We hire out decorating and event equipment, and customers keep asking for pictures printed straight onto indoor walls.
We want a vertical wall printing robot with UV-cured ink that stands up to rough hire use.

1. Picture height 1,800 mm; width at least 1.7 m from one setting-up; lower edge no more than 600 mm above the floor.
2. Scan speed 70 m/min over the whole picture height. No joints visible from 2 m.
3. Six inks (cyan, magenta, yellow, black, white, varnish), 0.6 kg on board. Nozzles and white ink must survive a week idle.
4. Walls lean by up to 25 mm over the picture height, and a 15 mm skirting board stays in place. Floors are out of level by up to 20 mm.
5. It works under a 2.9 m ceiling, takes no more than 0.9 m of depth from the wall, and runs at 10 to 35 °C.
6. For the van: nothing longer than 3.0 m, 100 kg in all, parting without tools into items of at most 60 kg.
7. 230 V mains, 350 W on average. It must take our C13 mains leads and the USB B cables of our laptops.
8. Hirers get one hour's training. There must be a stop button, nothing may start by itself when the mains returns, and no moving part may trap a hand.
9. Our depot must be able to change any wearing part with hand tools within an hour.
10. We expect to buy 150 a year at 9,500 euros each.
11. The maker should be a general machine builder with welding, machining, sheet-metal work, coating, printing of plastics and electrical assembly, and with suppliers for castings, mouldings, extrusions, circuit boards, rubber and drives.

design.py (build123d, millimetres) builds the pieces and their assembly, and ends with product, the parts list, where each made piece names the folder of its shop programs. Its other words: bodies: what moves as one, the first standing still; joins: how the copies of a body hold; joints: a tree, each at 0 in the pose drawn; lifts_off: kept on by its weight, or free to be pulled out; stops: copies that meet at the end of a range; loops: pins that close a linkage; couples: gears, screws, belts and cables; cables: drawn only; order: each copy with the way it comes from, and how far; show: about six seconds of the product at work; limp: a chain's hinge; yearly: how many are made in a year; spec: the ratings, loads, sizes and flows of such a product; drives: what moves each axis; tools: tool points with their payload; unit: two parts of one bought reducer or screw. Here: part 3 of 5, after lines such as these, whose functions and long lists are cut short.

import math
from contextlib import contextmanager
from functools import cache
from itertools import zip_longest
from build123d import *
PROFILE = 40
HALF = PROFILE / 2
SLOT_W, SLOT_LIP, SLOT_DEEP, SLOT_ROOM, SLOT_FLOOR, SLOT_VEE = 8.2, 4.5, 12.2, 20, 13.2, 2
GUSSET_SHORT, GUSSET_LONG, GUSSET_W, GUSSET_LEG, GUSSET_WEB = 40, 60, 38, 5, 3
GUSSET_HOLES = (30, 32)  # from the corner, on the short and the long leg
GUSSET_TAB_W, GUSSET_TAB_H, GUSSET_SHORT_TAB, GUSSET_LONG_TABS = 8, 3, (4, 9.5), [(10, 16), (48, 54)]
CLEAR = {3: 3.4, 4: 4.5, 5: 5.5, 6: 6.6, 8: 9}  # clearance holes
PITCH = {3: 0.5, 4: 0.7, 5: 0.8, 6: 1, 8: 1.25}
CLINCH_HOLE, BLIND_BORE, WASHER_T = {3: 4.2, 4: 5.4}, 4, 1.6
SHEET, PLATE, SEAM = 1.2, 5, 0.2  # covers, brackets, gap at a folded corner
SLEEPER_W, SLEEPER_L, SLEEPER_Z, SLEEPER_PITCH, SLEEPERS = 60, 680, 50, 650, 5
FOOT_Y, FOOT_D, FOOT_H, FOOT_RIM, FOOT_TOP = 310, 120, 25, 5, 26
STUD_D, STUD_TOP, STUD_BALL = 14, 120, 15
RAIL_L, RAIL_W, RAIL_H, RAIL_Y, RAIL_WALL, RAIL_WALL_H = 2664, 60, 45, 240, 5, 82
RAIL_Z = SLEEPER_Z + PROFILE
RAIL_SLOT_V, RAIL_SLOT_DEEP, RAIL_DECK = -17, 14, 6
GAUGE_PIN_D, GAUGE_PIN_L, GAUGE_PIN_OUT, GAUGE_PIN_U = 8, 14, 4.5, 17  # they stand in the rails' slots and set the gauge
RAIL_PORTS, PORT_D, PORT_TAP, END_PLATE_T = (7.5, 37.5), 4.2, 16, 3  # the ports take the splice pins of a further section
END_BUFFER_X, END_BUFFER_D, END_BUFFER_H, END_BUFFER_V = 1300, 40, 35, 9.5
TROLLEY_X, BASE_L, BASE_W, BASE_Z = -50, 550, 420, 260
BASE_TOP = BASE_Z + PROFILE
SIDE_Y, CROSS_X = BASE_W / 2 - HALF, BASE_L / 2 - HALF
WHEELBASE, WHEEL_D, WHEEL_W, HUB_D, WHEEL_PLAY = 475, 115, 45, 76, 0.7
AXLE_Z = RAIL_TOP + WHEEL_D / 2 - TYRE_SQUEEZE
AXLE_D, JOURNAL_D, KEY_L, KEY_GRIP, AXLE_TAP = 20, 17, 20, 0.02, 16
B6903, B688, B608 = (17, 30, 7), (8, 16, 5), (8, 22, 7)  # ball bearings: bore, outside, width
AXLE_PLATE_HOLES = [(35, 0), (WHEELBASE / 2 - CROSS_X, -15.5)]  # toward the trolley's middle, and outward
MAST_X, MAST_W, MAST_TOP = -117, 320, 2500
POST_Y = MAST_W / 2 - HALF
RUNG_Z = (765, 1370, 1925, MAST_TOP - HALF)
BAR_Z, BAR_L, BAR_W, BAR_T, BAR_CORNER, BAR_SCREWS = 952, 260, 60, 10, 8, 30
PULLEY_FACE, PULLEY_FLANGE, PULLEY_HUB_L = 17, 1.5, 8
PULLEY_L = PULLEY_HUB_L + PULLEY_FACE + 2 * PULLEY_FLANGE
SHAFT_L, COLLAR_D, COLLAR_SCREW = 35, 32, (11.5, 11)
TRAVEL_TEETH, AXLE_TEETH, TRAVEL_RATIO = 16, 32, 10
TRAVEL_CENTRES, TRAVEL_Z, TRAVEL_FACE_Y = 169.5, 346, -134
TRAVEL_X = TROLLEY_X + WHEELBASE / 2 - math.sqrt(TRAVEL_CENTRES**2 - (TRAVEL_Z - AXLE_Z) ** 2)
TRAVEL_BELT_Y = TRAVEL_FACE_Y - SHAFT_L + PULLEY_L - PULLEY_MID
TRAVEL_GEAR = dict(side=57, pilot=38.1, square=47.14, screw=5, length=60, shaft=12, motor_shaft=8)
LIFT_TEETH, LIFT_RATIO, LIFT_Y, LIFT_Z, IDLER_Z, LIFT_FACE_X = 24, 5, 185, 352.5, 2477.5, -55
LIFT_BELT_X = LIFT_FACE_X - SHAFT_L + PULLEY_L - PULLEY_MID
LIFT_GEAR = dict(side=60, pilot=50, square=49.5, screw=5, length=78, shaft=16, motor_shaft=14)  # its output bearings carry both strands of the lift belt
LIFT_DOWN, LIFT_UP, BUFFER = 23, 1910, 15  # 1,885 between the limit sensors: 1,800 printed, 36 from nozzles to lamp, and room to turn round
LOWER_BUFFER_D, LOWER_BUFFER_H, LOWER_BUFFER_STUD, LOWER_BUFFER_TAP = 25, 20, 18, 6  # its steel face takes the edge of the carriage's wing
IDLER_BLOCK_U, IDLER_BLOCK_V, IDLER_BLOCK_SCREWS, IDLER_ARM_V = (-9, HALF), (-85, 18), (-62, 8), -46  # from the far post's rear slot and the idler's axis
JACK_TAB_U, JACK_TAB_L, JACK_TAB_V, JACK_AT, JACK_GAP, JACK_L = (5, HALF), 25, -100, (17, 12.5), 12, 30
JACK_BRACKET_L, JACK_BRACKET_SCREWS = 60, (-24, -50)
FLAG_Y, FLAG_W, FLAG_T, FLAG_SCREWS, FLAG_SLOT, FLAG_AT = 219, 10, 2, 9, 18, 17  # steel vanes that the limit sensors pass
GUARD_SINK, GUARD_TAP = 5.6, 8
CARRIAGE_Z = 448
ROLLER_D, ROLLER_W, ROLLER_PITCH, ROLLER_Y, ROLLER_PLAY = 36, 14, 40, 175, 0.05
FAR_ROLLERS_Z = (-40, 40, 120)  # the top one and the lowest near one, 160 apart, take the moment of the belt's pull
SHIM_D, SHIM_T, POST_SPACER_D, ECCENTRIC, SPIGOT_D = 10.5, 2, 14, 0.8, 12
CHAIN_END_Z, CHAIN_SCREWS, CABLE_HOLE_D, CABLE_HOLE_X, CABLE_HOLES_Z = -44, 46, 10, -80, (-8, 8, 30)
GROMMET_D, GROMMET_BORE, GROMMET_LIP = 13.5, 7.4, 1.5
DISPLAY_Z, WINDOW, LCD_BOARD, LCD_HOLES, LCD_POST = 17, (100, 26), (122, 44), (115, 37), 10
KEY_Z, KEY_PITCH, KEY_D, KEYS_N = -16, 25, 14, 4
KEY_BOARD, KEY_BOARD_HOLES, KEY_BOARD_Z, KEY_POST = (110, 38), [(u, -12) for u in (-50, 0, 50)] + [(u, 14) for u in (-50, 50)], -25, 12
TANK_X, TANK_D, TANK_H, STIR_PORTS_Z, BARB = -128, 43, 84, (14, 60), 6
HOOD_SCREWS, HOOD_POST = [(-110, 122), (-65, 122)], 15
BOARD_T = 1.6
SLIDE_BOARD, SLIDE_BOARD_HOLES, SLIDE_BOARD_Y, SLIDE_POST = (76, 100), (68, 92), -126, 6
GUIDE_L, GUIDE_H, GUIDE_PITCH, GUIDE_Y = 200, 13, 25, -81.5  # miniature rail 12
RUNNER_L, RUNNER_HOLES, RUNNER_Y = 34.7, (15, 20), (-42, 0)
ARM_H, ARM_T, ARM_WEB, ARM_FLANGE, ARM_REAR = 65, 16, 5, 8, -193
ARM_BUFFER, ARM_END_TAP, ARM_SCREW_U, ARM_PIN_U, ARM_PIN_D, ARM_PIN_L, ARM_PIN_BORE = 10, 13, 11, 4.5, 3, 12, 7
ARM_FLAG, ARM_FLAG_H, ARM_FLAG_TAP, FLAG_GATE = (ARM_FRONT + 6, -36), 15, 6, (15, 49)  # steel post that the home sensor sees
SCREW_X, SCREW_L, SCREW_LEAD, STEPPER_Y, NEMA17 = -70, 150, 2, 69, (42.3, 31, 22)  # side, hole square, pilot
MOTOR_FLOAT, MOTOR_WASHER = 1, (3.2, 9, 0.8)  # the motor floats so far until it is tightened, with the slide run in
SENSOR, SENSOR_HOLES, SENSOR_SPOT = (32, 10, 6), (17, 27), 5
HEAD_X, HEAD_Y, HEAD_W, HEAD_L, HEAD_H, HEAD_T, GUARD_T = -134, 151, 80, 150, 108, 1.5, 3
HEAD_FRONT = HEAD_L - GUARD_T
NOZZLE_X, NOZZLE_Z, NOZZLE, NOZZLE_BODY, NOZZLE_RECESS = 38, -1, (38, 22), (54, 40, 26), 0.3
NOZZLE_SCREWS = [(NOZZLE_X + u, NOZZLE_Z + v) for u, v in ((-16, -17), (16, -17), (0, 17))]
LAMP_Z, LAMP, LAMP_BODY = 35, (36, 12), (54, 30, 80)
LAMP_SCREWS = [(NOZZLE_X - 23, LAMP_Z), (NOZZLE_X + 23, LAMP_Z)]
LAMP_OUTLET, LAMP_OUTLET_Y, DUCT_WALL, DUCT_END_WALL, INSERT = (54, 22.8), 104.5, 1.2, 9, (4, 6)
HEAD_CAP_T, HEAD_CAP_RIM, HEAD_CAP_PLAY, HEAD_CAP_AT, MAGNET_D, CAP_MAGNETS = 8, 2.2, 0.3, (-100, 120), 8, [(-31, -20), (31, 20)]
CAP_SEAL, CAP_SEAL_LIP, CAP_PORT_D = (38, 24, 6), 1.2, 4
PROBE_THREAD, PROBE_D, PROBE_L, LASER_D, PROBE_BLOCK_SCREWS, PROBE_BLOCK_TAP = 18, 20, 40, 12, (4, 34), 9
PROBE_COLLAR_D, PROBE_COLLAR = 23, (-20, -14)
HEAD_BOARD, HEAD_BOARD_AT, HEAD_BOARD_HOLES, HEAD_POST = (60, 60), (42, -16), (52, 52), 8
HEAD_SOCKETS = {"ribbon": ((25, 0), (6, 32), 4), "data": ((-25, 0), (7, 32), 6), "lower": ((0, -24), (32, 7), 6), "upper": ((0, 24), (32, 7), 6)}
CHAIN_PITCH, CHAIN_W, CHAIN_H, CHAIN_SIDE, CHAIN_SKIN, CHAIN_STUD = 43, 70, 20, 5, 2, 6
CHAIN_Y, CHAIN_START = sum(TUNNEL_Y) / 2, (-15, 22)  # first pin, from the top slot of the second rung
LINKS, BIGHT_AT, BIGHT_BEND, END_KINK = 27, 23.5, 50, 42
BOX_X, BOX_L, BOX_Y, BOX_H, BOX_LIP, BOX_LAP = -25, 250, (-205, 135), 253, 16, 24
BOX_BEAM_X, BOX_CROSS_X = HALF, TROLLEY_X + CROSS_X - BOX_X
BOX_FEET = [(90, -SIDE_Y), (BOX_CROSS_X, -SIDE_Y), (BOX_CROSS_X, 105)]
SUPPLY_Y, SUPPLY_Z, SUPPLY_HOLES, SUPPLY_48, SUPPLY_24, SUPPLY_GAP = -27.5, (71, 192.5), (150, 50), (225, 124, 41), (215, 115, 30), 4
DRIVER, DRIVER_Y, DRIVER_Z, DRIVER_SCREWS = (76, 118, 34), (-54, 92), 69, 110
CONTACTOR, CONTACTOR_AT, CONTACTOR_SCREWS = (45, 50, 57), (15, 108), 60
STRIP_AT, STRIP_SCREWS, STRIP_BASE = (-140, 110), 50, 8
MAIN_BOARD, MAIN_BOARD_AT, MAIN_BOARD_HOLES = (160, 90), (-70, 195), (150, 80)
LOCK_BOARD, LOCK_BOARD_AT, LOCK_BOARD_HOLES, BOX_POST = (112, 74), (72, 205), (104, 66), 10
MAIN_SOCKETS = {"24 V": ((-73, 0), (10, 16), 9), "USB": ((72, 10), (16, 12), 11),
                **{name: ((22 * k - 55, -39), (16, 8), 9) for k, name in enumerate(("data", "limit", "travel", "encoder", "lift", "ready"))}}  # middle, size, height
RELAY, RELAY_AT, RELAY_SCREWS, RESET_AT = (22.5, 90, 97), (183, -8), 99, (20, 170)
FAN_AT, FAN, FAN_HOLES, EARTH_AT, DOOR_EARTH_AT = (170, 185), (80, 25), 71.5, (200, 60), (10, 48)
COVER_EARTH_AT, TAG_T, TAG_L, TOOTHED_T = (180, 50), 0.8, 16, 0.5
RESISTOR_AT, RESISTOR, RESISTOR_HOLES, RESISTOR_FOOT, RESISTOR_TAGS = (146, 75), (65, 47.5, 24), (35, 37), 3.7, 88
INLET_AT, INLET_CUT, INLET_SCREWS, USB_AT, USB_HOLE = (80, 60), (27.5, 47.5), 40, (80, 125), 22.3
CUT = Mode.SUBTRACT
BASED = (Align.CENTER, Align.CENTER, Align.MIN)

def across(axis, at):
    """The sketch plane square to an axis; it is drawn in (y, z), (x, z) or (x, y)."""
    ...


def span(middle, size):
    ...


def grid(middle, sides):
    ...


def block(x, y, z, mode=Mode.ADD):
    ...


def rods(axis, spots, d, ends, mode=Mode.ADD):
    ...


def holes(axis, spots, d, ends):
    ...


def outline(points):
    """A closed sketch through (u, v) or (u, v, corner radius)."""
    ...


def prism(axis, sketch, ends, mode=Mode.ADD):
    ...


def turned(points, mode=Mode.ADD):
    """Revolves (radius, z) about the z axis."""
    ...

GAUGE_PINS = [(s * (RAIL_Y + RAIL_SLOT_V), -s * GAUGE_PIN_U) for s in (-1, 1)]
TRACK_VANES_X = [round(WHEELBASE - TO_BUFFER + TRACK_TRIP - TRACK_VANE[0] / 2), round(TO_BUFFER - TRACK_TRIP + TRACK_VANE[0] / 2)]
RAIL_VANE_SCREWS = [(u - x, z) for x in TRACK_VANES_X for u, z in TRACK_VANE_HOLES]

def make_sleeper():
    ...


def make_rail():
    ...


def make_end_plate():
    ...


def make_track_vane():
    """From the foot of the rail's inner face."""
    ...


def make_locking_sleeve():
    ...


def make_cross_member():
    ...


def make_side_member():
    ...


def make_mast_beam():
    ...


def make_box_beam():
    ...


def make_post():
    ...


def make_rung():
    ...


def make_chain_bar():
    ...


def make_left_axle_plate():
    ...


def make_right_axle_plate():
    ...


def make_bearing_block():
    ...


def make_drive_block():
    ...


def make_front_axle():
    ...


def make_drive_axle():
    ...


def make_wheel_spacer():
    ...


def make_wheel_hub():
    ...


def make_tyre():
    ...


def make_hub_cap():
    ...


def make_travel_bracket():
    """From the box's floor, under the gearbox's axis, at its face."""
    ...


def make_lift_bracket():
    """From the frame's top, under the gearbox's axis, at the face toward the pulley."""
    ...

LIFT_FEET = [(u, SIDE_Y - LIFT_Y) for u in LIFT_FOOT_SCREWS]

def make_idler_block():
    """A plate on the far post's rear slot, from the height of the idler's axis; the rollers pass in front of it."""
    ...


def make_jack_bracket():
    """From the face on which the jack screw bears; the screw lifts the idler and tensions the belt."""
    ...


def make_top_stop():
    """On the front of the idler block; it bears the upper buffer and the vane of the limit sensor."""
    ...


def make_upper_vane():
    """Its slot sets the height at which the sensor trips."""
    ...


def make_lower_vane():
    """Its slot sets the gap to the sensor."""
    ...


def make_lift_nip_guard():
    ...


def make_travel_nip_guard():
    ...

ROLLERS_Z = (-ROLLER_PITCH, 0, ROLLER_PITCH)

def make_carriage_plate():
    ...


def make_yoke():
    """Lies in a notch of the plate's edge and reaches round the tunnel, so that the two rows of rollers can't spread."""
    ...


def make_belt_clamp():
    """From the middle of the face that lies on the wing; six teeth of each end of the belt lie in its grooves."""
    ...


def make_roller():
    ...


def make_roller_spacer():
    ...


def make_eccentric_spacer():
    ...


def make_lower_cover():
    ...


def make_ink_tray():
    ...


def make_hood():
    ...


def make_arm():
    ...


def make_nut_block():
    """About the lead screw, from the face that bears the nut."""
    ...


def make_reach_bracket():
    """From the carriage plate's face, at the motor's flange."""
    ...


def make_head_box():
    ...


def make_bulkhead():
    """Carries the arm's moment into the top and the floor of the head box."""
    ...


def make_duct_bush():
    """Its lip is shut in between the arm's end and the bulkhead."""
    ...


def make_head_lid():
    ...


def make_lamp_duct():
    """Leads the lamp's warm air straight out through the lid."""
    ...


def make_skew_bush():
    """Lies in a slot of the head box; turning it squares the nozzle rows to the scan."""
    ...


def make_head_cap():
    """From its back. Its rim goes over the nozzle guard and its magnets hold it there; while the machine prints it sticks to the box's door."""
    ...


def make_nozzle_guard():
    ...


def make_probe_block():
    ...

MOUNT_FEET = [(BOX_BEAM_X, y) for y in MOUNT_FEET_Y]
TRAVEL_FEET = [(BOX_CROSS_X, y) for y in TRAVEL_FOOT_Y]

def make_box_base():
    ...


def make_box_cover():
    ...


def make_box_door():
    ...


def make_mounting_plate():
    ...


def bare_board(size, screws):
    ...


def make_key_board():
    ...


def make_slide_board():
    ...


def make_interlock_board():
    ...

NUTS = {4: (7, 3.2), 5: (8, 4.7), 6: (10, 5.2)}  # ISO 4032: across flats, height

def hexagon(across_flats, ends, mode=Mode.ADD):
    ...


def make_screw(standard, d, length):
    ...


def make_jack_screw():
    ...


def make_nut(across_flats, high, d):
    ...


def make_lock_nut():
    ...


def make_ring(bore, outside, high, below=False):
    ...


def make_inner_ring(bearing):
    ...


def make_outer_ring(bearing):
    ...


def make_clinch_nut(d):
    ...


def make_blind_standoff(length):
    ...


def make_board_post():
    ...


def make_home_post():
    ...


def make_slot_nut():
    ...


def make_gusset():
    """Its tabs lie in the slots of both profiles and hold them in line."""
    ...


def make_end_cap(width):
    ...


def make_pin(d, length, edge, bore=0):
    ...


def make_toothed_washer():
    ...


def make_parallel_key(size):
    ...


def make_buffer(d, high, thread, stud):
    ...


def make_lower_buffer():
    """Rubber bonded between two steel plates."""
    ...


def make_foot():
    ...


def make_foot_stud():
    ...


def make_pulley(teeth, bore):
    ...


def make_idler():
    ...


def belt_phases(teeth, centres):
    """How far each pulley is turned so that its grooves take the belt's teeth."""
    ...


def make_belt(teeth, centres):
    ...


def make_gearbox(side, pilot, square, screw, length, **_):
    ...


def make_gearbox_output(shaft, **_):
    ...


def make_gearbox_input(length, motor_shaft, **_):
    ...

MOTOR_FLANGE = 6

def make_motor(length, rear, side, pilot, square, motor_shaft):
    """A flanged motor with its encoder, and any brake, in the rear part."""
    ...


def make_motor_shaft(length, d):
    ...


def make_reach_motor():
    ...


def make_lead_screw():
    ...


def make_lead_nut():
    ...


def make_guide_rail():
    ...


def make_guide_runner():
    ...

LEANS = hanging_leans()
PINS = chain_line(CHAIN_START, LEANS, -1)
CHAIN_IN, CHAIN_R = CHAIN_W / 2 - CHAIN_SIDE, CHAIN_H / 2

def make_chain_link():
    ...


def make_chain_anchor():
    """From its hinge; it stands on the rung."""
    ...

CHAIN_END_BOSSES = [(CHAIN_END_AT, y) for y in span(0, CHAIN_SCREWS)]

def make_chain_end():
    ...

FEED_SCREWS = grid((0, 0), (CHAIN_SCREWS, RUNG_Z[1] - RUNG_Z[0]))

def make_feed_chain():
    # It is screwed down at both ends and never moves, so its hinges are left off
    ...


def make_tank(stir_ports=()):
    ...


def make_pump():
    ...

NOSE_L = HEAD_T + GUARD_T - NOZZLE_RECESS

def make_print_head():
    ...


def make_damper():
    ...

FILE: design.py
def make_lamp():
    w, h, long = LAMP_BODY
    with BuildPart() as lamp:
        block(span(0, w), (-long, 0), span(0, h))
        block(span(0, LAMP[0]), (0, NOSE_L), span(0, LAMP[1]))
        for k in range(-2, 3):
            block((3 - w / 2, w / 2), span(LAMP_OUTLET_Y + HEAD_T - HEAD_FRONT, LAMP_OUTLET[0]), span(5 * k, 2.5), CUT)  # fins, open to one side
        holes("y", [(6, 0)], 24, (-long, 14 - long))  # the fan's inlet
        holes("y", [(x - NOZZLE_X, 0) for x, _ in LAMP_SCREWS], 3, (-8, 0))
    return lamp.part


def make_cap_seal():
    """From the floor of its pocket; a syringe on its port draws the ink through dampers and nozzles."""
    long, wide, high = CAP_SEAL
    with BuildPart() as seal:
        block(span(0, long), span(0, wide), (0, high))
        block(span(0, NOZZLE[0] - 0.6), span(0, NOZZLE[1] - 0.6), (high, high + CAP_SEAL_LIP))
        block(span(0, NOZZLE[0] - 2.6), span(0, NOZZLE[1] - 2.6), (high - 1, high + CAP_SEAL_LIP), CUT)  # down to the sponge
        rods("x", [(0, high / 2)], CAP_PORT_D, (0, HEAD_W / 2 + 6))
        rods("x", [(0, high / 2)], CAP_PORT_D + 2, (HEAD_W / 2 + 6, HEAD_W / 2 + 14))  # plugged Luer socket
    return seal.part


def make_probe():
    with BuildPart() as probe:
        turned([(0, -PROBE_L), (PROBE_D / 2 - 3, -PROBE_L), (PROBE_D / 2, 4 - PROBE_L), (PROBE_D / 2, 0), (PROBE_THREAD / 2, 0), (PROBE_THREAD / 2, 12), (7, 12), (7, 11), (0, 11)])
        rods("z", [(0, 0)], PROBE_COLLAR_D, PROBE_COLLAR)
    return probe.part


def make_laser():
    with BuildPart() as laser:
        turned([(0, -20), (LASER_D / 2, -20), (LASER_D / 2, 14), (2, 14), (2, 12), (0, 12)])
    return laser.part


def make_sensor():
    with BuildPart() as sensor:
        block((-SENSOR[0], 0), span(0, SENSOR[1]), (0, SENSOR[2]))
        holes("z", [(-u, 0) for u in SENSOR_HOLES], 3.2, (0, SENSOR[2]))
    return sensor.part


def make_display():
    with BuildPart() as display:
        block(span(0, LCD_BOARD[0]), span(0, LCD_BOARD[1]), (-BOARD_T, 0))
        block(span(0, 109), span(0, 32), (0, 7.6))
        block(span(0, 99), span(0, 24), (7.3, 7.6), CUT)
        block(span(0, 42), span(8, 18), (-BOARD_T - 6, -BOARD_T))  # serial adapter with its socket
        holes("z", grid((0, 0), LCD_HOLES), 3.5, (-BOARD_T, 0))
    return display.part


def make_key():
    with BuildPart() as key:
        block(span(0, 12), span(0, 12), (0, 4))
        rods("z", [(0, 0)], 6, (4, 8))
        turned([(0, 8), (KEY_D / 2, 8), (KEY_D / 2, KEY_POST + 4, 1.5), (0, KEY_POST + 4)])
    return key.part


def make_bought_board(size, screws, parts):
    """parts: middle, size and height of chips, heat sinks and sockets."""
    with BuildPart() as board:
        add(bare_board(size, grid((0, 0), screws)))
        for (u, v), (long, wide), high in parts:
            block(span(u, long), span(v, wide), (BOARD_T, BOARD_T + high))
    return board.part


def make_main_board():
    return make_bought_board(MAIN_BOARD, MAIN_BOARD_HOLES, [((0, 5), (28, 28), 10), ((35, 12), (22, 10), 1.5), ((35, -6), (22, 10), 1.5), ((-38, 8), (14, 14), 1.5), *MAIN_SOCKETS.values()])


def make_head_board():
    return make_bought_board(HEAD_BOARD, HEAD_BOARD_HOLES, [((0, 4), (24, 16), 8), *HEAD_SOCKETS.values()])


def make_supply(size):
    long, wide, high = size
    with BuildPart() as supply:
        block(span(0, long), span(0, wide), (0, high))
        block((long / 2 - 17, long / 2), span(0, wide - 4), (12, high), CUT)
        with Locations((long / 2 - 9, 0, 12)), GridLocations(1, 9.5, 1, 10):
            Box(13, 1.5, 9, align=BASED)  # barriers between the nine terminals
        with Locations((-10, 0, high)), GridLocations(12, wide / 2 - 6, 12, 2):
            Box(4, wide / 3, 2, mode=CUT)
        holes("z", grid((0, 0), SUPPLY_HOLES), 4, (0, 5))
    return supply.part


def make_driver():
    w, long, high = DRIVER
    with BuildPart() as driver:
        block(span(0, w), span(0, long), (0, 3))
        block(span(0, w), span(0, long - 18), (3, high - 10))
        for u in span(0, w - 14):
            block(span(u, 10), span(0, 70), (high - 10, high))  # plug-in terminals
        holes("z", [(0, v) for v in span(0, DRIVER_SCREWS)], CLEAR[3], (0, 3))
    return driver.part


def make_contactor():
    w, long, high = CONTACTOR
    with BuildPart() as contactor:
        block(span(0, w), span(0, CONTACTOR_SCREWS + 8), (0, 3))
        block(span(0, w), span(0, long), (3, high - 15))
        block(span(0, w), span(0, long - 24), (high - 15, high))
        holes("z", grid((0, 0), (26, long - 12)) + grid((0, 0), (9, long - 12)), 6, (high - 19, high - 15))
        holes("z", [(0, v) for v in span(0, CONTACTOR_SCREWS)], CLEAR[3], (0, 3))
    return contactor.part


def make_safety_relay():
    w, long, high = RELAY
    with BuildPart() as relay:
        block(span(0, w), span(0, RELAY_SCREWS + 8), (0, 3))
        block(span(0, w), span(0, long), (3, high - 15))
        block(span(0, w), span(0, long - 44), (high - 15, high))
        holes("z", [(u, s * v) for u in (-7.5, -2.5, 2.5, 7.5) for v in (long / 2 - 6, long / 2 - 16) for s in (-1, 1)], 3.5, (high - 19, high - 15))
        holes("z", [(0, v) for v in span(0, RELAY_SCREWS)], CLEAR[3], (0, 3))
    return relay.part


def make_brake_resistor():
    long, wide, high = RESISTOR
    with BuildPart() as resistor:
        block(span(0, long), span(0, wide), (0, RESISTOR_FOOT))
        block(span(0, long), span(0, 26), (0, high))
        rods("x", [(0, high / 2)], 4, span(0, RESISTOR_TAGS))
        holes("z", grid((0, 0), RESISTOR_HOLES), 4.4, (0, RESISTOR_FOOT))
    return resistor.part


def make_terminal_strip():
    with BuildPart() as strip:
        block(span(0, 20), span(0, STRIP_SCREWS + 26), (0, STRIP_BASE))
        with Locations((0, 0, STRIP_BASE)), GridLocations(10, 10, 2, 4):
            Cylinder(3.5, 8, align=BASED)
        holes("z", [(0, v) for v in span(0, STRIP_SCREWS)], CLEAR[3], (0, STRIP_BASE))
    return strip.part


def make_fan():
    side, deep = FAN
    with BuildPart() as fan:
        prism("z", outline([(u, v, 4) for u, v in ((-side / 2, -side / 2), (side / 2, -side / 2), (side / 2, side / 2), (-side / 2, side / 2))]), (0, deep))
        holes("z", [(0, 0)], side - 3.6, (0, deep))
        holes("z", grid((0, 0), (FAN_HOLES, FAN_HOLES)), 4.3, (0, deep))
        rods("z", [(0, 0)], 35, (0, deep - 2))
        with PolarLocations(27, 4):
            Box(24, 3, 3, align=BASED)
        with Locations((0, 0, 14)), PolarLocations(25, 7):
            Box(21, 18, 1.2, rotation=(40, 0, 0))
    return fan.part


def make_inlet():
    with BuildPart() as inlet:
        prism("z", outline([(-15.5, -26), (15.5, -26), (26, 0, 8), (15.5, 26), (-15.5, 26), (-26, 0, 8)]), (0, 3))
        block(span(0, INLET_CUT[0] - 0.4), span(0, INLET_CUT[1] - 0.4), (-28, 0))
        block(span(0, 24), span(-13.5, 16), (-14, 3), CUT)
        rods("z", [(-7, -15), (7, -15), (0, -11)], 2.5, (-14, 0))
        block(span(0, 20), span(14, 13), (3, 6))  # rocker
        block(span(0, 22), span(0, 7), (3, 4))  # fuse drawer
        holes("z", [(u, 0) for u in span(0, INLET_SCREWS)], CLEAR[3], (0, 3))
    return inlet.part


def make_usb_socket():
    with BuildPart() as socket:
        turned([(0, -22), (11, -22), (11, 0), (14, 0), (14, 3), (0, 3)])
        block(span(0, 8.5), span(0, 7.8), (-9, 3), CUT)
    return socket.part


def make_stop_button():
    with BuildPart() as button:
        turned([(0, -18), (11, -18), (11, 0), (14.75, 0), (14.75, 6), (10, 6), (10, 11), (22, 11), (22, 20, 5), (0, 22)])
    return button.part


def make_reset_button():
    with BuildPart() as button:
        turned([(0, -18), (11, -18), (11, 0), (14.75, 0), (14.75, 11, 2), (11.5, 11), (11.5, 10), (0, 10)])
    return button.part


def make_contacts(blocks):
    with BuildPart() as contacts:
        rods("z", [(0, 0)], 29, (-20, 0))
        holes("z", [(0, 0)], 22, (-18, 0))
        for u in blocks:
            block(span(u, 10), span(0, 38), (-45, -20))
    return contacts.part


GLAND_SIZES = {12: (16, 14, 5), 16: (20, 16, 7), 20: (25, 18, 8)}  # across flats, height, bore


def make_gland(thread):
    flats, high, bore = GLAND_SIZES[thread]
    with BuildPart() as gland:
        rods("z", [(0, 0)], round(1.2 * flats), (0, 2))
        hexagon(flats, (2, 5))
        turned([(0, -6), (thread / 2, -6), (thread / 2, 0), (flats / 2 - 0.5, 0), (flats / 2 - 0.5, high, flats / 5), (0, high)])
        holes("z", [(0, 0)], bore, (-6, high))
    return gland.part


def make_grommet(wall):
    bore, neck, lip = GROMMET_BORE / 2, CABLE_HOLE_D / 2, GROMMET_D / 2
    with BuildPart() as grommet:
        turned([(bore, GROMMET_LIP), (lip, GROMMET_LIP, 0.6), (lip, 0), (neck, 0), (neck, -wall), (lip, -wall), (lip, -wall - GROMMET_LIP, 0.6), (bore, -wall - GROMMET_LIP)])
    return grommet.part


def make_earth_tag():
    with BuildPart() as tag:
        rods("z", [(0, 0)], 8, (0, TAG_T))
        block((0, TAG_L), span(0, 4), (0, TAG_T))
        block((TAG_L / 2, TAG_L), span(0, 4), (0, 4))
        holes("z", [(0, 0)], 4.3, (0, TAG_T))
    return tag.part


# ---------------------------------------------------------------- the list of pieces
PIECES, MAKERS = {}, {}


def made(name, make, material, finish, **more):
    PIECES[name], MAKERS[name] = {"folder": name.lower().replace(" ", "_"), "material": material, "finish": finish, **more}, make


def bought(name, sold_as, make, finish=None, material=None, grams=None, **more):
    facts = {"bought": sold_as, "finish": finish, "material": material, "grams": grams, **more}
    PIECES[name], MAKERS[name] = {key: value for key, value in facts.items() if value}, make


def thread(d, start, end, male=False, pitch=None):
    return {"male": male, "d": d, "pitch": pitch or PITCH[d], "from": list(start), "to": list(end)}


def tapped(d, spots, z0, z1):
    return [thread(d, (*p, z0), (*p, z1)) for p in spots]


ALU, EXTRUDED, STEEL, THIN, TURNING = "aluminium 6061-T6", "aluminium 6063-T6", "mild steel S235", "steel DC01", "free-cutting steel 11SMnPb30"
WHITE, BLACK, BRIGHT = "#f2f2f4 paint", "#0c0c0e paint", "aluminium"
made("Sleeper", make_sleeper, EXTRUDED, "#3a3a3e paint")
made("Rail", make_rail, EXTRUDED, BLACK)
made("Rail end plate", make_end_plate, "aluminium 5052-H32", BRIGHT)
made("Locking sleeve", make_locking_sleeve, TURNING, "blackened steel")
for name, make in (("Cross member", make_cross_member), ("Side member", make_side_member), ("Mast beam", make_mast_beam), ("Box beam", make_box_beam), ("Post", make_post), ("Rung", make_rung)):
    made(name, make, EXTRUDED, BRIGHT)
made("Track vane", make_track_vane, STEEL, BLACK)
made("Chain bar", make_chain_bar, "aluminium 5052-H32", BLACK)
made("Left axle plate", make_left_axle_plate, STEEL, BLACK)
made("Right axle plate", make_right_axle_plate, STEEL, BLACK)
made("Bearing block", make_bearing_block, ALU, BLACK)
made("Drive block", make_drive_block, ALU, BLACK)

made("Front axle", make_front_axle, "steel C45", "chrome")
made("Drive axle", make_drive_axle, "steel C45", "chrome")
made("Wheel spacer", make_wheel_spacer, ALU, BRIGHT)
made("Wheel hub", make_wheel_hub, ALU, "#1c1c1e paint")
made("Tyre", make_tyre, "TPU", "#ee2a30 plastic")
made("Hub cap", make_hub_cap, ALU, "#1c1c1e paint")
made("Travel bracket", make_travel_bracket, STEEL, "zinc steel")
made("Lift bracket", make_lift_bracket, STEEL, "zinc steel")
made("Idler block", make_idler_block, STEEL, "zinc steel")
made("Jack bracket", make_jack_bracket, STEEL, "zinc steel")
made("Top stop", make_top_stop, ALU, BRIGHT)
made("Upper vane", make_upper_vane, STEEL, "zinc steel")
made("Lower vane", make_lower_vane, STEEL, "zinc steel")
for name, make in (("Lift nip guard", make_lift_nip_guard), ("Travel nip guard", make_travel_nip_guard), ("Duct bush", make_duct_bush), ("Lamp duct", make_lamp_duct), ("Head cap", make_head_cap)):
    made(name, make, "PETG", "black plastic")
made("Bulkhead", make_bulkhead, "aluminium 5052-H32", BRIGHT)
made("Carriage plate", make_carriage_plate, STEEL, WHITE)
made("Yoke", make_yoke, STEEL, WHITE)
made("Belt clamp", make_belt_clamp, ALU, BRIGHT)
made("Roller", make_roller, "acetal (POM)", "#e6e0b8 plastic")
made("Roller spacer", make_roller_spacer, TURNING, "zinc steel")
made("Eccentric spacer", make_eccentric_spacer, TURNING, "zinc steel")
for name, make in (("Lower cover", make_lower_cover), ("Ink tray", make_ink_tray), ("Hood", make_hood), ("Head box", make_head_box), ("Head lid", make_head_lid),
                   ("Box base", make_box_base), ("Box cover", make_box_cover), ("Box door", make_box_door)):
    made(name, make, THIN, WHITE)
made("Arm", make_arm, ALU, BLACK)
made("Nut block", make_nut_block, ALU, BLACK)
made("Reach bracket", make_reach_bracket, STEEL, "zinc steel")
made("Nozzle guard", make_nozzle_guard, "stainless steel 430", "stainless steel")  # magnetic, for the head cap
made("Skew bush", make_skew_bush, "brass C360", "brass")
made("Probe block", make_probe_block, ALU, "#4a4a50 paint")
made("Mounting plate", make_mounting_plate, "galvanised steel DX51D", "zinc steel")
for name, make in (("Key board", make_key_board), ("Slide board", make_slide_board), ("Interlock board", make_interlock_board)):
    made(name, make, "FR4", "green plastic")

FOOT = "levelling foot M14 x 95, base 120, 800 kg"
bought("Foot", FOOT, make_foot, "#35353a plastic", "PA6-GF30", 150)
bought("Foot stud", FOOT, make_foot_stud, "blackened steel", "steel", 125, threads=[thread(STUD_D, (0, 0, FOOT_H), (0, 0, STUD_TOP), True, 2)])
bought("Slot nut", "sliding block M6 for slot 8 with sprung ball, 22 x 13.5 x 7.6, steel", make_slot_nut, "zinc steel", "mild steel", 13.8, threads=tapped(6, [(0, 0)], 1.2, -6.4))
bought("Gusset", "corner bracket 40 x 60 x 38 for slot 8, with slot tabs, die-cast", make_gusset, BRIGHT, "aluminium A380", 65)
for name, width, finish, grams in (("Frame cap", PROFILE, "#b4b4ba plastic", 6), ("Sleeper cap", SLEEPER_W, "black plastic", 9)):
    bought(name, f"end cap for profile {width} x {PROFILE}, slot 8", lambda w=width: make_end_cap(w), finish, "PA6-GF30", grams)
bought("Gauge pin", f"slotted spring pin ISO 8752 {GAUGE_PIN_D} x {GAUGE_PIN_L}", lambda: make_pin(GAUGE_PIN_D, GAUGE_PIN_L, 0.6, 5), "blackened steel", "spring steel", 3)
bought("Arm pin", f"ISO2338 {ARM_PIN_D}x{ARM_PIN_L}", lambda: make_pin(ARM_PIN_D, ARM_PIN_L, 0.3))
bought("Cap magnet", f"MAGNET {MAGNET_D}x{HEAD_CAP_T}", lambda: make_pin(MAGNET_D, HEAD_CAP_T, 0.15))
bought("Insert M3", f"INSERT M3x{INSERT[1]}", lambda: make_ring(3, *INSERT, below=True))
for name, sizes, grams in (("End buffer", (END_BUFFER_D, END_BUFFER_H, 8, 10), 70), ("Lift buffer", (BUFFER, BUFFER, 4, 8), 6), ("Reach buffer", (ARM_BUFFER, ARM_BUFFER, 4, ARM_WEB), 2)):
    bought(name, "rubber buffer {} x {}, one stud M{} x {}".format(*sizes), lambda s=sizes: make_buffer(*s), "black rubber", "rubber", grams, threads=[thread(sizes[2], (0, 0, 0), (0, 0, -sizes[3]), True)])
bought("Lower buffer", f"rubber buffer mount {LOWER_BUFFER_D} x {LOWER_BUFFER_H} M6, stud {LOWER_BUFFER_STUD} mm and tapped hole", make_lower_buffer, "black rubber", "rubber", 28.5,
       threads=[thread(6, (0, 0, 0), (0, 0, -LOWER_BUFFER_STUD), True)])
for name, size, code in (("Axle bearing", B6903, 6903), ("Small bearing", B688, 688), ("Idler bearing", B608, 608)):
    bought(f"{name} inner ring", f"BEARING {code}", lambda s=size: make_inner_ring(s))
    bought(f"{name} outer ring", f"BEARING {code}", lambda s=size: make_outer_ring(s))
for name, size in (("Wheel key", 5), ("Pulley key", 6)):
    bought(name, f"parallel key DIN6885 A {size} x {size} x {KEY_L}, steel C45", lambda s=size: make_parallel_key(s), "steel", "steel C45", size * size * 0.15)
bought("Shim", "spacer ring 8 x 10.5 x 2, steel", lambda: make_ring(8.1, SHIM_D, SHIM_T), "steel", "steel", 0.6)
bought("Idler spacer", "spacer ring 8 x 10.5 x 4, steel", lambda: make_ring(8.1, SHIM_D, 2 * SHIM_T), "steel", "steel", 1.1)
bought("Washer M8", "ISO7089 M8", lambda: make_ring(8.4, 16, WASHER_T))
bought("Motor washer", "wide washer {} x {} x {}, zinc steel".format(*MOTOR_WASHER), lambda: make_ring(*MOTOR_WASHER), "zinc steel", "steel", 0.35)
bought("Toothed washer", "toothed lock washer DIN 6797 A 4.3", make_toothed_washer, "zinc steel", "spring steel", 0.15)
bought("Wide washer", "wide washer 6.4 x 18 x 1.6, zinc steel", lambda: make_ring(6.4, 18, WASHER_T), "zinc steel", "steel", 2.8)
bought("Supply spacer", f"spacer ring 4.2 x 8 x {SUPPLY_GAP}, steel", lambda: make_ring(4.2, 8, SUPPLY_GAP), "zinc steel", "steel", 1.1)
bought("Lock nut M8", "ISO7040 M8", make_lock_nut)
bought("Home post", f"hexagon standoff M4 x {ARM_FLAG_H}, male-female, steel", make_home_post, "zinc steel", "steel", 4.7, threads=[thread(4, (0, 0, 0), (0, 0, 1 - ARM_FLAG_TAP), True)])
for d in NUTS:
    bought(f"Nut M{d}", f"ISO4032 M{d}", lambda d=d: make_nut(*NUTS[d], d))
for d in CLINCH_HOLE:
    bought(f"Clinch nut M{d}", f"CLINCH M{d}", lambda d=d: make_clinch_nut(d))
for length in (LCD_POST, KEY_POST, HEAD_POST):  # their flush heads are painted with the cover
    bought(f"Blind standoff M3x{length}", f"self-clinching blind standoff M3 x {length}, steel", lambda n=length: make_blind_standoff(n), WHITE, "steel", 0.06 * length, threads=tapped(3, [(0, 0)], length, length - BLIND_BORE))
for length in (HOOD_POST, BOX_POST):
    bought(f"Standoff M3x{length}", f"STANDOFF M3x{length}", lambda n=length: make_ring(3, CLINCH_HOLE[3], n))
bought("Board post", "hexagon standoff M3 x 6, male-female, brass", make_board_post, "brass", "brass", 1.2, threads=[thread(3, (0, 0, 0), (0, 0, -4), True), *tapped(3, [(0, 0)], SLIDE_POST, 1)])
for name, teeth, bore, grams in (("Travel pulley", TRAVEL_TEETH, TRAVEL_GEAR["shaft"], 25), ("Axle pulley", AXLE_TEETH, AXLE_D, 95), ("Lift pulley", LIFT_TEETH, LIFT_GEAR["shaft"], 55)):
    bought(name, f"timing pulley HTD 5M, {teeth} teeth, 15 mm belt, bore {bore}, keyway", lambda n=teeth, d=bore: make_pulley(n, d), BRIGHT if name == "Lift pulley" else BLACK, "aluminium 6061", grams,
           threads=[thread(5, (0, bore / 2, PULLEY_HUB_L / 2), (0, bore / 2 + 6, PULLEY_HUB_L / 2))])
bought("Idler", "toothed idler pulley HTD 5M, 24 teeth, 15 mm belt, seats for two bearings 608", make_idler, BRIGHT, "aluminium 6061", 33)
TRAVEL_LOOP, LIFT_LOOP = ((TRAVEL_TEETH, AXLE_TEETH), TRAVEL_CENTRES), ((LIFT_TEETH, LIFT_TEETH), IDLER_Z - LIFT_Z)
bought("Travel belt", "timing belt round-tooth 5 mm, 15 wide, endless, 460 long, 92 teeth", lambda: make_belt(*TRAVEL_LOOP), "black rubber", "rubber", 28, flexible=True)
bought("Lift belt", "timing belt round-tooth 5 mm, 15 wide, steel cords, 4370 long", lambda: make_belt(*LIFT_LOOP), "black rubber", "rubber", 300, flexible=True)
# The lift belt is cut from the roll and its two ends meet in the belt clamp; it is drawn as one closed copy
TRAVEL_MOTOR, LIFT_MOTOR = (76, 20), (90, 52)  # length of the motor, and of its encoder and brake
for axis, gear, ratio, bearings, motor, sold_as, grams in (
        ("Travel", TRAVEL_GEAR, TRAVEL_RATIO, "", TRAVEL_MOTOR, "closed-loop stepper motor NEMA 23, 2 N m, 4.2 A, 48 V, encoder 1000 lines", (620, 1060, 39)),
        ("Lift", LIFT_GEAR, LIFT_RATIO, ", reinforced output bearings, 1500 N radial", LIFT_MOTOR,
         "servo motor 60 mm, 48 V 400 W, 1.27 N m, 3000 rpm, with encoder and 24 V spring-applied brake", (800, 1510, 137))):
    box, corners = f"planetary gearbox {gear['side']} mm, {ratio}:1, keyed shaft {gear['shaft']}{bearings}", grid((0, 0), [gear["square"]] * 2)
    bought(f"{axis} gearbox", box, lambda g=gear: make_gearbox(**g), BRIGHT, "aluminium", grams[0], threads=tapped(gear["screw"], corners, 0, -10) + tapped(4, corners, -gear["length"], 10 - gear["length"]))
    bought(f"{axis} gearbox output", box, lambda g=gear: make_gearbox_output(**g), "steel", "steel", 190)
    bought(f"{axis} gearbox input", box, lambda g=gear: make_gearbox_input(**g), "steel", "steel", 90,
           threads=[thread(4, (COLLAR_SCREW[0], -0.75, COLLAR_SCREW[1] - gear["length"]), (COLLAR_SCREW[0], -10, COLLAR_SCREW[1] - gear["length"]))])
    bought(f"{axis} motor", sold_as, lambda g=gear, m=motor: make_motor(*m, g["side"], g["pilot"], g["square"], g["motor_shaft"]), "black paint", "steel", grams[1])
    bought(f"{axis} motor shaft", sold_as, lambda g=gear, m=motor: make_motor_shaft(m[0], g["motor_shaft"]), "steel", "steel", grams[2])
STEPPER = "lead screw stepper motor 17 x 40, Tr8 x 2, 150 long, 0.42 N m, 24 V 1.2 A"
bought("Reach motor", STEPPER, make_reach_motor, "black paint", "laminated steel", 274, threads=tapped(3, grid((0, 0), [NEMA17[1]] * 2), 0, -5))
bought("Lead screw", STEPPER, make_lead_screw, "steel", "stainless steel 304", 55, threads=[thread(8, (0, 0, 3), (0, 0, SCREW_L), True, SCREW_LEAD)])
bought("Lead nut", STEPPER, make_lead_nut, "brass", "brass", 14, threads=[thread(8, (0, 0, -10), (0, 0, 5), pitch=SCREW_LEAD)])
GUIDE = "profile rail and carriage miniature 12, standard, 200 long, 2.84 kN"
bought("Guide rail", GUIDE, make_guide_rail, "ground steel", "bearing steel", 130)
bought("Guide runner", GUIDE, make_guide_runner, "ground steel", "bearing steel", 34, threads=tapped(3, grid((0, 0), RUNNER_HOLES), GUIDE_H, GUIDE_H - 3.5))
CHAIN = f"drag chain 16 x 60, pitch {CHAIN_PITCH}, bends both ways, {LINKS} links with end pieces"
bought("Chain anchor", CHAIN, make_chain_anchor, "#2a2a2e plastic", "PA6", 28)
bought("Chain link", CHAIN, make_chain_link, "#2a2a2e plastic", "PA6", 18)
bought("Chain end", CHAIN, make_chain_end, "#2a2a2e plastic", "PA6", 20, threads=tapped(4, CHAIN_END_BOSSES, CHAIN_R, CHAIN_R - 8))
bought("Feed chain", "closed drag chain 16 x 60, pitch 43, 13 links with end pieces", make_feed_chain, "#18181a plastic", "PA6", 320)
bought("Ink tank", "UV ink tank 100 ml, opaque, with dip tube, vented cap and stud M5", make_tank, "black plastic", "HDPE", 30, threads=[thread(5, (0, 0, 0), (0, 0, -10), True)])
bought("White ink tank", "UV ink tank 100 ml, opaque, with dip tube, two circulation ports, vented cap and stud M5", lambda: make_tank(STIR_PORTS_Z), "black plastic", "HDPE", 31,
       threads=[thread(5, (0, 0, 0), (0, 0, -10), True)])
bought("Ink pump", "diaphragm ink pump 24 V 3 W", make_pump, "black plastic", "PP", 70)
bought("Print head", "piezo print head, 6 channels, 33.8 mm wide, 42 V, with 10 W heater and thermistor", make_print_head, "dark grey plastic", "PPS-GF40", 110,
       threads=[thread(3, (x - NOZZLE_X, 0, z - NOZZLE_Z), (x - NOZZLE_X, -8, z - NOZZLE_Z)) for x, z in NOZZLE_SCREWS])
bought("Damper", "ink damper with filter and self-sealing valve, for 3 mm tube", make_damper, "black plastic", "PP", 6)  # opens only on suction: the tanks stand above the nozzles
bought("Cap seal", "capping top for the print head, with sponge and plugged Luer port", make_cap_seal, "black rubber", "rubber EPDM", 8)
bought("UV lamp", "UV LED curing lamp 395 nm, 24 V 80 W, with heat sink and fan, air out at one side", make_lamp, BRIGHT, "aluminium", 220, threads=[thread(3, (x - NOZZLE_X, 0, 0), (x - NOZZLE_X, -8, 0)) for x, _ in LAMP_SCREWS])
bought("Probe", "ultrasonic distance sensor M18 x 1, 20 to 150 mm, 24 V", make_probe, "#e07818 plastic", "PBT-GF30", 30, threads=[thread(PROBE_THREAD, (0, 0, 0), (0, 0, 12), True, 1)])
bought("Cross laser", "cross-line laser module 650 nm, 12 mm, 5 V 1 mW", make_laser, "black paint", "brass", 15)
bought("Limit sensor", "inductive proximity sensor 32 x 10 x 6, sensing on its flat face, 4 mm, 24 V, NPN, normally closed", make_sensor, "dark grey plastic", "PBT-GF30", 8)
bought("Display", "character LCD module 1602 large, 16 x 2, 122 x 44, 5 V, I2C", make_display, "#3c3c40 plastic", "glass", 65)
bought("Key", "tactile switch 12 x 12 with round cap, 2.6 N", make_key, "#c8c8cc plastic", "PA6", 2)
bought("Print controller", "print controller board, USB, step, direction and lamp outputs, encoder and limit inputs, 24 V 10 W", make_main_board, "green plastic", "FR4", 130)
bought("Head board", "piezo head driver board, 24 V 15 W, with 42 V converter", make_head_board, "green plastic", "FR4", 40)
for name, sold_as, size, grams in (("Drive supply", "48 V 600 W, 12.5 A", SUPPLY_48, 950), ("Logic supply", "24 V 200 W, 8.8 A", SUPPLY_24, 660)):
    bought(name, "enclosed power supply, 115 or 230 V to {}, {} x {} x {}".format(sold_as, *size), lambda s=size: make_supply(s), BRIGHT, "aluminium", grams, threads=tapped(4, grid((0, 0), SUPPLY_HOLES), 0, 5))
bought("Servo driver", "servo driver 48 V, 10 A, 30 A peak, with brake chopper, enable and limit inputs, encoder output", make_driver, "black paint", "aluminium", 300)
bought("Brake resistor", "aluminium-housed resistor 10 ohm, 100 W", make_brake_resistor, "brass", "aluminium", 115)
bought("Stepper driver", "closed-loop stepper driver 48 V, 6 A peak", make_driver, "black paint", "aluminium", 280)
bought("Contactor", "mini contactor, 3 poles, 32 A 48 V DC, with mirror contact, coil 24 V 3 W", make_contactor, "light grey plastic", "PA6 V0", 220)
bought("Safety relay", "safety relay, two channels, monitored reset, 2 force-guided outputs 24 V 5 A, supply 24 V 2 W", make_safety_relay, "#e8c820 plastic", "PA6 V0", 160)
bought("Terminal strip", "barrier terminal block, 4 ways, 76 x 20, 450 V, 24 A", make_terminal_strip, "white plastic", "PA6 V0", 20)
bought("Fan", "axial fan 80 x 80 x 25, 24 V 2.4 W, 64 m3/h", make_fan, "black plastic", "PBT-GF30", 85)
bought("Mains inlet", "mains entry module C14, flanged, with rocker switch and fuse 6.3 A, 230 V", make_inlet, "black plastic", "PA6 V0", 30)
USB = "USB B panel socket, M22 x 1.5, with nut"
bought("USB socket", USB, make_usb_socket, "black plastic", "PA6", 15, threads=[thread(22, (0, 0, 0), (0, 0, -22), True, 1.5)])
bought("USB socket nut", USB, lambda: make_nut(27, 4, 22), "black plastic", "PA6", 2, threads=[thread(22, (0, 0, 0), (0, 0, 4), pitch=1.5)])
STOP = "emergency stop button 22 mm, 44 mm head, twist release, 2 NC"
bought("Stop button", STOP, make_stop_button, "#e01820 plastic", "PA6", 30, threads=[thread(22, (0, 0, 0), (0, 0, -18), True, 1.5)])
bought("Stop contacts", STOP, lambda: make_contacts(span(0, 15)), "black plastic", "PA6 V0", 35, threads=[thread(22, (0, 0, 0), (0, 0, -18), pitch=1.5)])
RESET = "push button 22 mm, flush, momentary, 1 NO, 24 V"
bought("Reset button", RESET, make_reset_button, "#2858c8 plastic", "PA6", 15, threads=[thread(22, (0, 0, 0), (0, 0, -18), True, 1.5)])
bought("Reset contact", RESET, lambda: make_contacts([0]), "black plastic", "PA6 V0", 20, threads=[thread(22, (0, 0, 0), (0, 0, -18), pitch=1.5)])
for d, (flats, _, _) in GLAND_SIZES.items():
    bought(f"Gland M{d}", f"brass cable gland M{d} x 1.5, nickel-plated", lambda d=d: make_gland(d), "nickel", "brass", 1.5 * d, threads=[thread(d, (0, 0, 0), (0, 0, -6), True, 1.5)])
    bought(f"Gland nut M{d}", f"brass locknut M{d} x 1.5", lambda d=d, f=flats: make_nut(f, 3, d), "nickel", "brass", d / 4, threads=[thread(d, (0, 0, 0), (0, 0, 3), pitch=1.5)])
for name, wall in (("Plate grommet", PLATE), ("Sheet grommet", HEAD_T), ("Floor grommet", SHEET)):
    bought(name, f"open grommet of rubber, hole {CABLE_HOLE_D}, wall {wall}", lambda t=wall: make_grommet(t), "black rubber", "rubber", 0.6, flexible=True)
bought("Jack screw", f"ISO4017 M6x{JACK_L}", make_jack_screw, "zinc steel")
bought("Earth tag", "ring terminal M4, 1.5 mm2", make_earth_tag, "tin", "copper", 1)


# ---------------------------------------------------------------- places, bodies and order of assembly
PLACES, BODIES, JOINS, STEPS = {}, {"track": []}, [], [[]]
X, Y, Z = Vector(1, 0, 0), Vector(0, 1, 0), Vector(0, 0, 1)
WAYS = {"x": X, "y": Y, "z": Z}


def facing(origin, z, x=None):
    return Location(Plane(origin, x_dir=x or (Y if abs(Vector(z).X) > 0.9 else X), z_dir=z))


def on(frame, side, at, spots):
    """Places on a face of a frame: side is "+x" to "-z", the way that their z points."""
    return [frame * facing(across(side[1], at).from_local_coords(p), WAYS[side[1]] * (1 if side[0] == "+" else -1)) for p in spots]


def up(places, by):
    return [p * Pos(0, 0, by) for p in places]


def numbers(vector):
    return [round(v, 3) + 0.0 for v in vector]


def copies(name, places, body):
    known = PLACES.setdefault(name, [])
    names = [f"{name}-{len(known) + k + 1}" for k in range(len(places))]
    known += places
    BODIES.setdefault(body, []).extend(names)
    return names


def step(names, way, travel, **more):
    STEPS[-1].append({"put": names, **({"from": numbers(way), "travel": travel} if way is not None else {}), **more})


def put(name, places, body, way=None, travel=40, press=None, **more):
    """Adds copies, which come along their own z unless a way is given; press names what they are pressed into."""
    places = places if isinstance(places, list) else [places]
    names, by_way = copies(name, places, body), {}
    for copy, place in zip(names, places):
        by_way.setdefault(tuple(numbers(Plane(place).z_dir if way is None else way)), []).append(copy)
    for direction, batch in by_way.items():
        step(batch, None if more else direction, travel, **more)
    JOINS.extend([copy, press, "press"] for copy in names if press)
    return names[0] if len(names) == 1 else names


def together(parts, way, travel=40):
    """The parts of one bought unit, as (name, place, body)."""
    names = [copies(name, [place], body)[0] for name, place, body in parts]
    step(names, way, travel)
    return names


@contextmanager
def group(name, way=None, travel=40, **more):
    """What is built aside, and then put in as one."""
    STEPS.append([])
    yield
    steps = STEPS.pop()
    STEPS[-1].append({"group": name, "steps": steps})
    step(["@" + name], way, travel, **more)


def screws(kind, d, length, places, body, finish=None, sideways=None, back=2):
    """sideways: where a screw comes from before it is turned in, if the way along its axis is barred."""
    standard = {"Cap": "ISO4762", "Button": "ISO7380", "Sunk": "ISO10642", "Set": "ISO4026", "Cover": "ISO7380"}[kind]
    name = f"{kind} screw M{d}x{length}"
    if name not in PIECES:
        bought(name, f"{standard} M{d}x{length}", lambda: make_screw(standard, d, length), finish or (WHITE if kind == "Cover" else "zinc steel"))
    if sideways is None:
        return put(name, places, body, travel=length + 8)
    return [put(name, place, body, path=[numbers(Plane(place).z_dir * (length + back)), *map(numbers, sideways)]) for place in places]


def bearing(name, place, inner_body, outer_body, seat):
    inner, outer = together([(f"{name} inner ring", place, inner_body), (f"{name} outer ring", place, outer_body)], Plane(place).z_dir, 90 if name == "Axle bearing" else 15)
    JOINS.append([outer, seat, "press"])
    return inner


# Screws that turn with an axle, pulley or collar, and those of belt clamp and head slide, go in with threadlocker, which is not listed as a join
HOME = Location()
CARRIAGE, BOX = Pos(MAST_X, 0, CARRIAGE_Z), Pos(BOX_X, 0, BASE_TOP)
HEAD = CARRIAGE * Pos(HEAD_X, HEAD_Y, 0)
SIDES = (-1, 1)

# Track
SLEEPERS_X = [(k - (SLEEPERS - 1) / 2) * SLEEPER_PITCH for k in range(SLEEPERS)]
RAILS = [Pos(0, s * RAIL_Y, RAIL_Z) * Rot(0, 0, 90 - 90 * s) for s in SIDES]
FEET = [Pos(x, s * FOOT_Y, 0) for x in SLEEPERS_X for s in SIDES]
with group("track", Z, 50):
    for k, x in enumerate(SLEEPERS_X):
        place = Pos(x, 0, SLEEPER_Z + HALF) * Rot(0, 0, 90)
        with group(f"sleeper {k + 1}", Z, 60):
            sleeper = put("Sleeper", place, "track", Z)
            put("Gauge pin", on(place, "+z", HALF + GAUGE_PIN_OUT - GAUGE_PIN_L, GAUGE_PINS), "track", press=sleeper)
            put("Sleeper cap", [place * facing((s * SLEEPER_L / 2, 0, 0), X * s) for s in SIDES], "track", press=sleeper)
    for k, rail in enumerate(RAILS):
        with group(f"rail {k + 1}", Z, 60):
            put("Rail", rail, "track", Z)
            put("Slot nut", [rail * facing((x, RAIL_SLOT_V, SLOT_LIP), -Z, -X) for x in SLEEPERS_X], "track", X, RAIL_L)
            plates = [rail * facing((s * RAIL_L / 2, 0, 0), X * s, Y * s) for s in SIDES]
            put("Rail end plate", plates, "track")
            screws("Button", 5, 16, [p * Pos(0, z, END_PLATE_T) for p in plates for z in RAIL_PORTS], "track")
            put("End buffer", [rail * Pos(s * END_BUFFER_X, END_BUFFER_V, RAIL_H) for s in SIDES], "track", travel=60)
            if k == 0:
                put("Track vane", [rail * Pos(-x, -RAIL_W / 2, 0) for x in TRACK_VANES_X], "track", Y)
                screws("Button", 3, 8, on(rail, "-y", -RAIL_W / 2 - FLAG_T, RAIL_VANE_SCREWS), "track")
    screws("Cap", 6, 40, on(HOME, "-z", SLEEPER_Z + SLOT_DEEP, [(x, s * (RAIL_Y + RAIL_SLOT_V)) for x in SLEEPERS_X for s in SIDES]), "track")
    for place in FEET:
        together([("Foot", place, "track"), ("Foot stud", place, "track")], -Z, 80)
    put("Locking sleeve", [p * Pos(0, 0, RAIL_Z) * Rot(0, 0, 120) for p in FEET], "track", travel=90)

# Where screws go into slot nuts of trolley and mast: places on the profiles' faces
FRAME_Z, INNER_Y, POST_IN = BASE_Z + HALF, SIDE_Y - HALF, POST_Y - HALF
BOX_BEAM = BOX_X + BOX_BEAM_X


def corner(at, short, long):
    return facing(at, long, short)


def gusset_seats(gussets):
    return [g * seat for g in gussets for seat in (Pos(GUSSET_HOLES[0], 0, 0), facing((0, 0, GUSSET_HOLES[1]), X))]


FRAME_GUSSETS = [corner((x + way * HALF, s * INNER_Y, FRAME_Z), Y * -s, X * way) for x, way in ((MAST_X, -1), (MAST_X, 1), (BOX_BEAM, 1)) for s in SIDES]
RUNG_GUSSETS = [corner((MAST_X, s * POST_IN, z + way * HALF), Y * -s, Z * way) for z in RUNG_Z for way in SIDES for s in SIDES if z + way * HALF < MAST_TOP]
FOOT_GUSSETS = [corner((MAST_X, s * MAST_W / 2, BASE_TOP), Y * s, Z) for s in SIDES]
AXLES_X = span(TROLLEY_X, WHEELBASE)
AXLE_SEATS = [on(HOME, "-z", BASE_Z, [(x + inward * u, s * (SIDE_Y + v)) for s in SIDES for u, v in AXLE_PLATE_HOLES]) for x, inward in zip(AXLES_X, (1, -1))]
BOX_SEATS, MOUNT_SEATS, TRAVEL_SEATS = (on(BOX, "+z", 0, spots) for spots in (BOX_FEET, MOUNT_FEET, TRAVEL_FEET))
LIFT_BRACKET = Pos(LIFT_FACE_X - PLATE, LIFT_Y, BASE_TOP)
LIFT_SEATS = on(LIFT_BRACKET, "+z", 0, LIFT_FEET)
IDLER_BLOCK = Pos(MAST_X + HALF, POST_Y, IDLER_Z)
JACK_BRACKET = IDLER_BLOCK * Pos(0, 0, JACK_TAB_V - JACK_GAP)
IDLER_SEATS = on(IDLER_BLOCK, "+x", 0, [(0, v) for v in IDLER_BLOCK_SCREWS])
JACK_SEATS = on(JACK_BRACKET, "+x", 0, [(0, v) for v in JACK_BRACKET_SCREWS])
CHAIN_BAR = facing((MAST_X + HALF, -MAST_W / 2, BAR_Z), X, Y)
BAR_SEATS = on(CHAIN_BAR, "+z", 0, [(HALF, v) for v in span(0, BAR_SCREWS)])
HANGING, FEED = Pos(MAST_X, CHAIN_Y, RUNG_Z[1] + HALF), Pos(MAST_X + HALF, CHAIN_Y, sum(RUNG_Z[:2]) / 2)
HANGING_SEATS, FEED_SEATS = on(HANGING, "+z", 0, [(0, y) for y in span(0, CHAIN_SCREWS)]), on(FEED, "+x", 0, FEED_SCREWS)
SEATS = [*gusset_seats(FRAME_GUSSETS + RUNG_GUSSETS + FOOT_GUSSETS), *AXLE_SEATS[0], *AXLE_SEATS[1], *BOX_SEATS, *MOUNT_SEATS, *TRAVEL_SEATS, *LIFT_SEATS,
         *IDLER_SEATS, *JACK_SEATS, *BAR_SEATS, *HANGING_SEATS, *FEED_SEATS]


def put_profile(name, place, length, way):
    """A profile with the slot nuts that it needs, slid in from one end."""
    along, nuts = Plane(place).x_dir, []
    for seat in up(SEATS, -SLOT_LIP):
        local = Plane(place).to_local_coords(seat.position)
        if abs(local.X) < length / 2 and abs(local.Y) < HALF and abs(local.Z) < HALF:
            nuts.append(facing(seat.position, Plane(seat).z_dir, along * (1 if local.X < 0 else -1)))
    with group(f"{name.lower()} {len(PLACES.get(name, [])) + 1}", way, 60):
        copy = put(name, place, "trolley", Z)
        put("Slot nut", nuts, "trolley", along, length + 20)
    return copy


def put_gussets(gussets, way):
    for gusset in gussets:
        put("Gusset", gusset, "trolley", path=[*(numbers(leg * (GUSSET_TAB_H + 1)) for leg in (Plane(gusset).z_dir, Plane(gusset).x_dir)), numbers(way * 50)])
    screws("Cap", 6, 16, up(gusset_seats(gussets), GUSSET_LEG), "trolley", sideways=[way * 50], back=26)


def put_pulley(name, place, bore, body):
    pulley = put(name, place, body, travel=140 if name == "Axle pulley" else 40, way=Plane(place).z_dir)
    screws("Set", 5, 5, place * facing((0, bore / 2 + 5, PULLEY_HUB_L / 2), Y), body)
    return pulley


def put_guard(name, sizes, place, length):
    put(name, place, "trolley", -Plane(place).z_dir)
    screws("Cap", 4, length, on(place, "-z", GUARD_SINK - sizes["thick"], sizes["screws"]), "trolley")


def put_earth_stud(outside, *stacks):
    """A screw through bare metal; each stack of ring terminals lies under a toothed washer and a nut of its own."""
    inside, height = outside * Pos(0, 0, -SHEET) * Rot(180, 0, 0), 0
    screws("Button", 4, 4 + 4 * len(stacks), outside, "trolley")
    for turns in stacks:
        for name, high, turn in [*[("Earth tag", TAG_T, turn) for turn in turns], ("Toothed washer", TOOTHED_T, 0), ("Nut M4", NUTS[4][1], 0)]:
            put(name, inside * Pos(0, 0, height) * Rot(0, 0, turn), "trolley", travel=15)
            height += high


def put_drive(axis, gear, face, phase):
    """Gearbox, motor and pulley on their bracket; face is the gearbox's flange, z along its shaft."""
    name, rear, corners = axis.lower(), face * Pos(0, 0, -gear["length"]), grid((0, 0), [gear["square"]] * 2)
    back = -Plane(face).z_dir
    with group(f"{name} gear motor", back, 45):
        _, _, sun = together([(f"{axis} gearbox", face, "trolley"), (f"{axis} gearbox output", face * Rot(0, 0, phase), f"{name} pulley"), (f"{axis} gearbox input", face, f"{name} rotor")], back)
        _, shaft = together([(f"{axis} motor", rear, "trolley"), (f"{axis} motor shaft", rear, f"{name} rotor")], back)
        JOINS.append([sun, shaft, "clamp"])
        screws("Cap", 4, 12, on(face, "+y", 3.5, [(COLLAR_SCREW[0], COLLAR_SCREW[1] - gear["length"])]), f"{name} rotor")
        screws("Cap", 4, 14, on(rear, "-z", -MOTOR_FLANGE, corners), "trolley")
    screws("Button", 5, 12, on(face, "+z", PLATE, corners), "trolley")
    put_pulley(f"{axis} pulley", face * Rot(0, 0, phase) * Pos(0, 0, SHAFT_L - PULLEY_L), gear["shaft"], f"{name} pulley")

TRAVEL_BELT = facing((TRAVEL_X, TRAVEL_BELT_Y, TRAVEL_Z), -Y, (AXLES_X[1] - TRAVEL_X, 0, AXLE_Z - TRAVEL_Z))
TRAVEL_SLOPE = math.degrees(math.atan2(AXLE_Z - TRAVEL_Z, AXLES_X[1] - TRAVEL_X))
TRAVEL_PHASES = [TRAVEL_SLOPE + turn for turn in belt_phases(*TRAVEL_LOOP)]
LIFT_BELT = facing((LIFT_BELT_X, LIFT_Y, LIFT_Z), -X, Z)
LIFT_PHASES = [90 + turn for turn in belt_phases(*LIFT_LOOP)]
ROLLER_BODIES = {f"{side} roller {k + 1}": (s * ROLLER_Y, z) for side, s, row in zip(("near", "far"), SIDES, (ROLLERS_Z, FAR_ROLLERS_Z)) for k, z in enumerate(row)}
LINK_BODIES = [f"link {k + 1}" for k in range(LINKS)]
LINK_PLACES = [HANGING * Pos(x, 0, z) * Rot(0, 90 + lean, 0) for (x, z), lean in zip(PINS, [*LEANS, 180])]
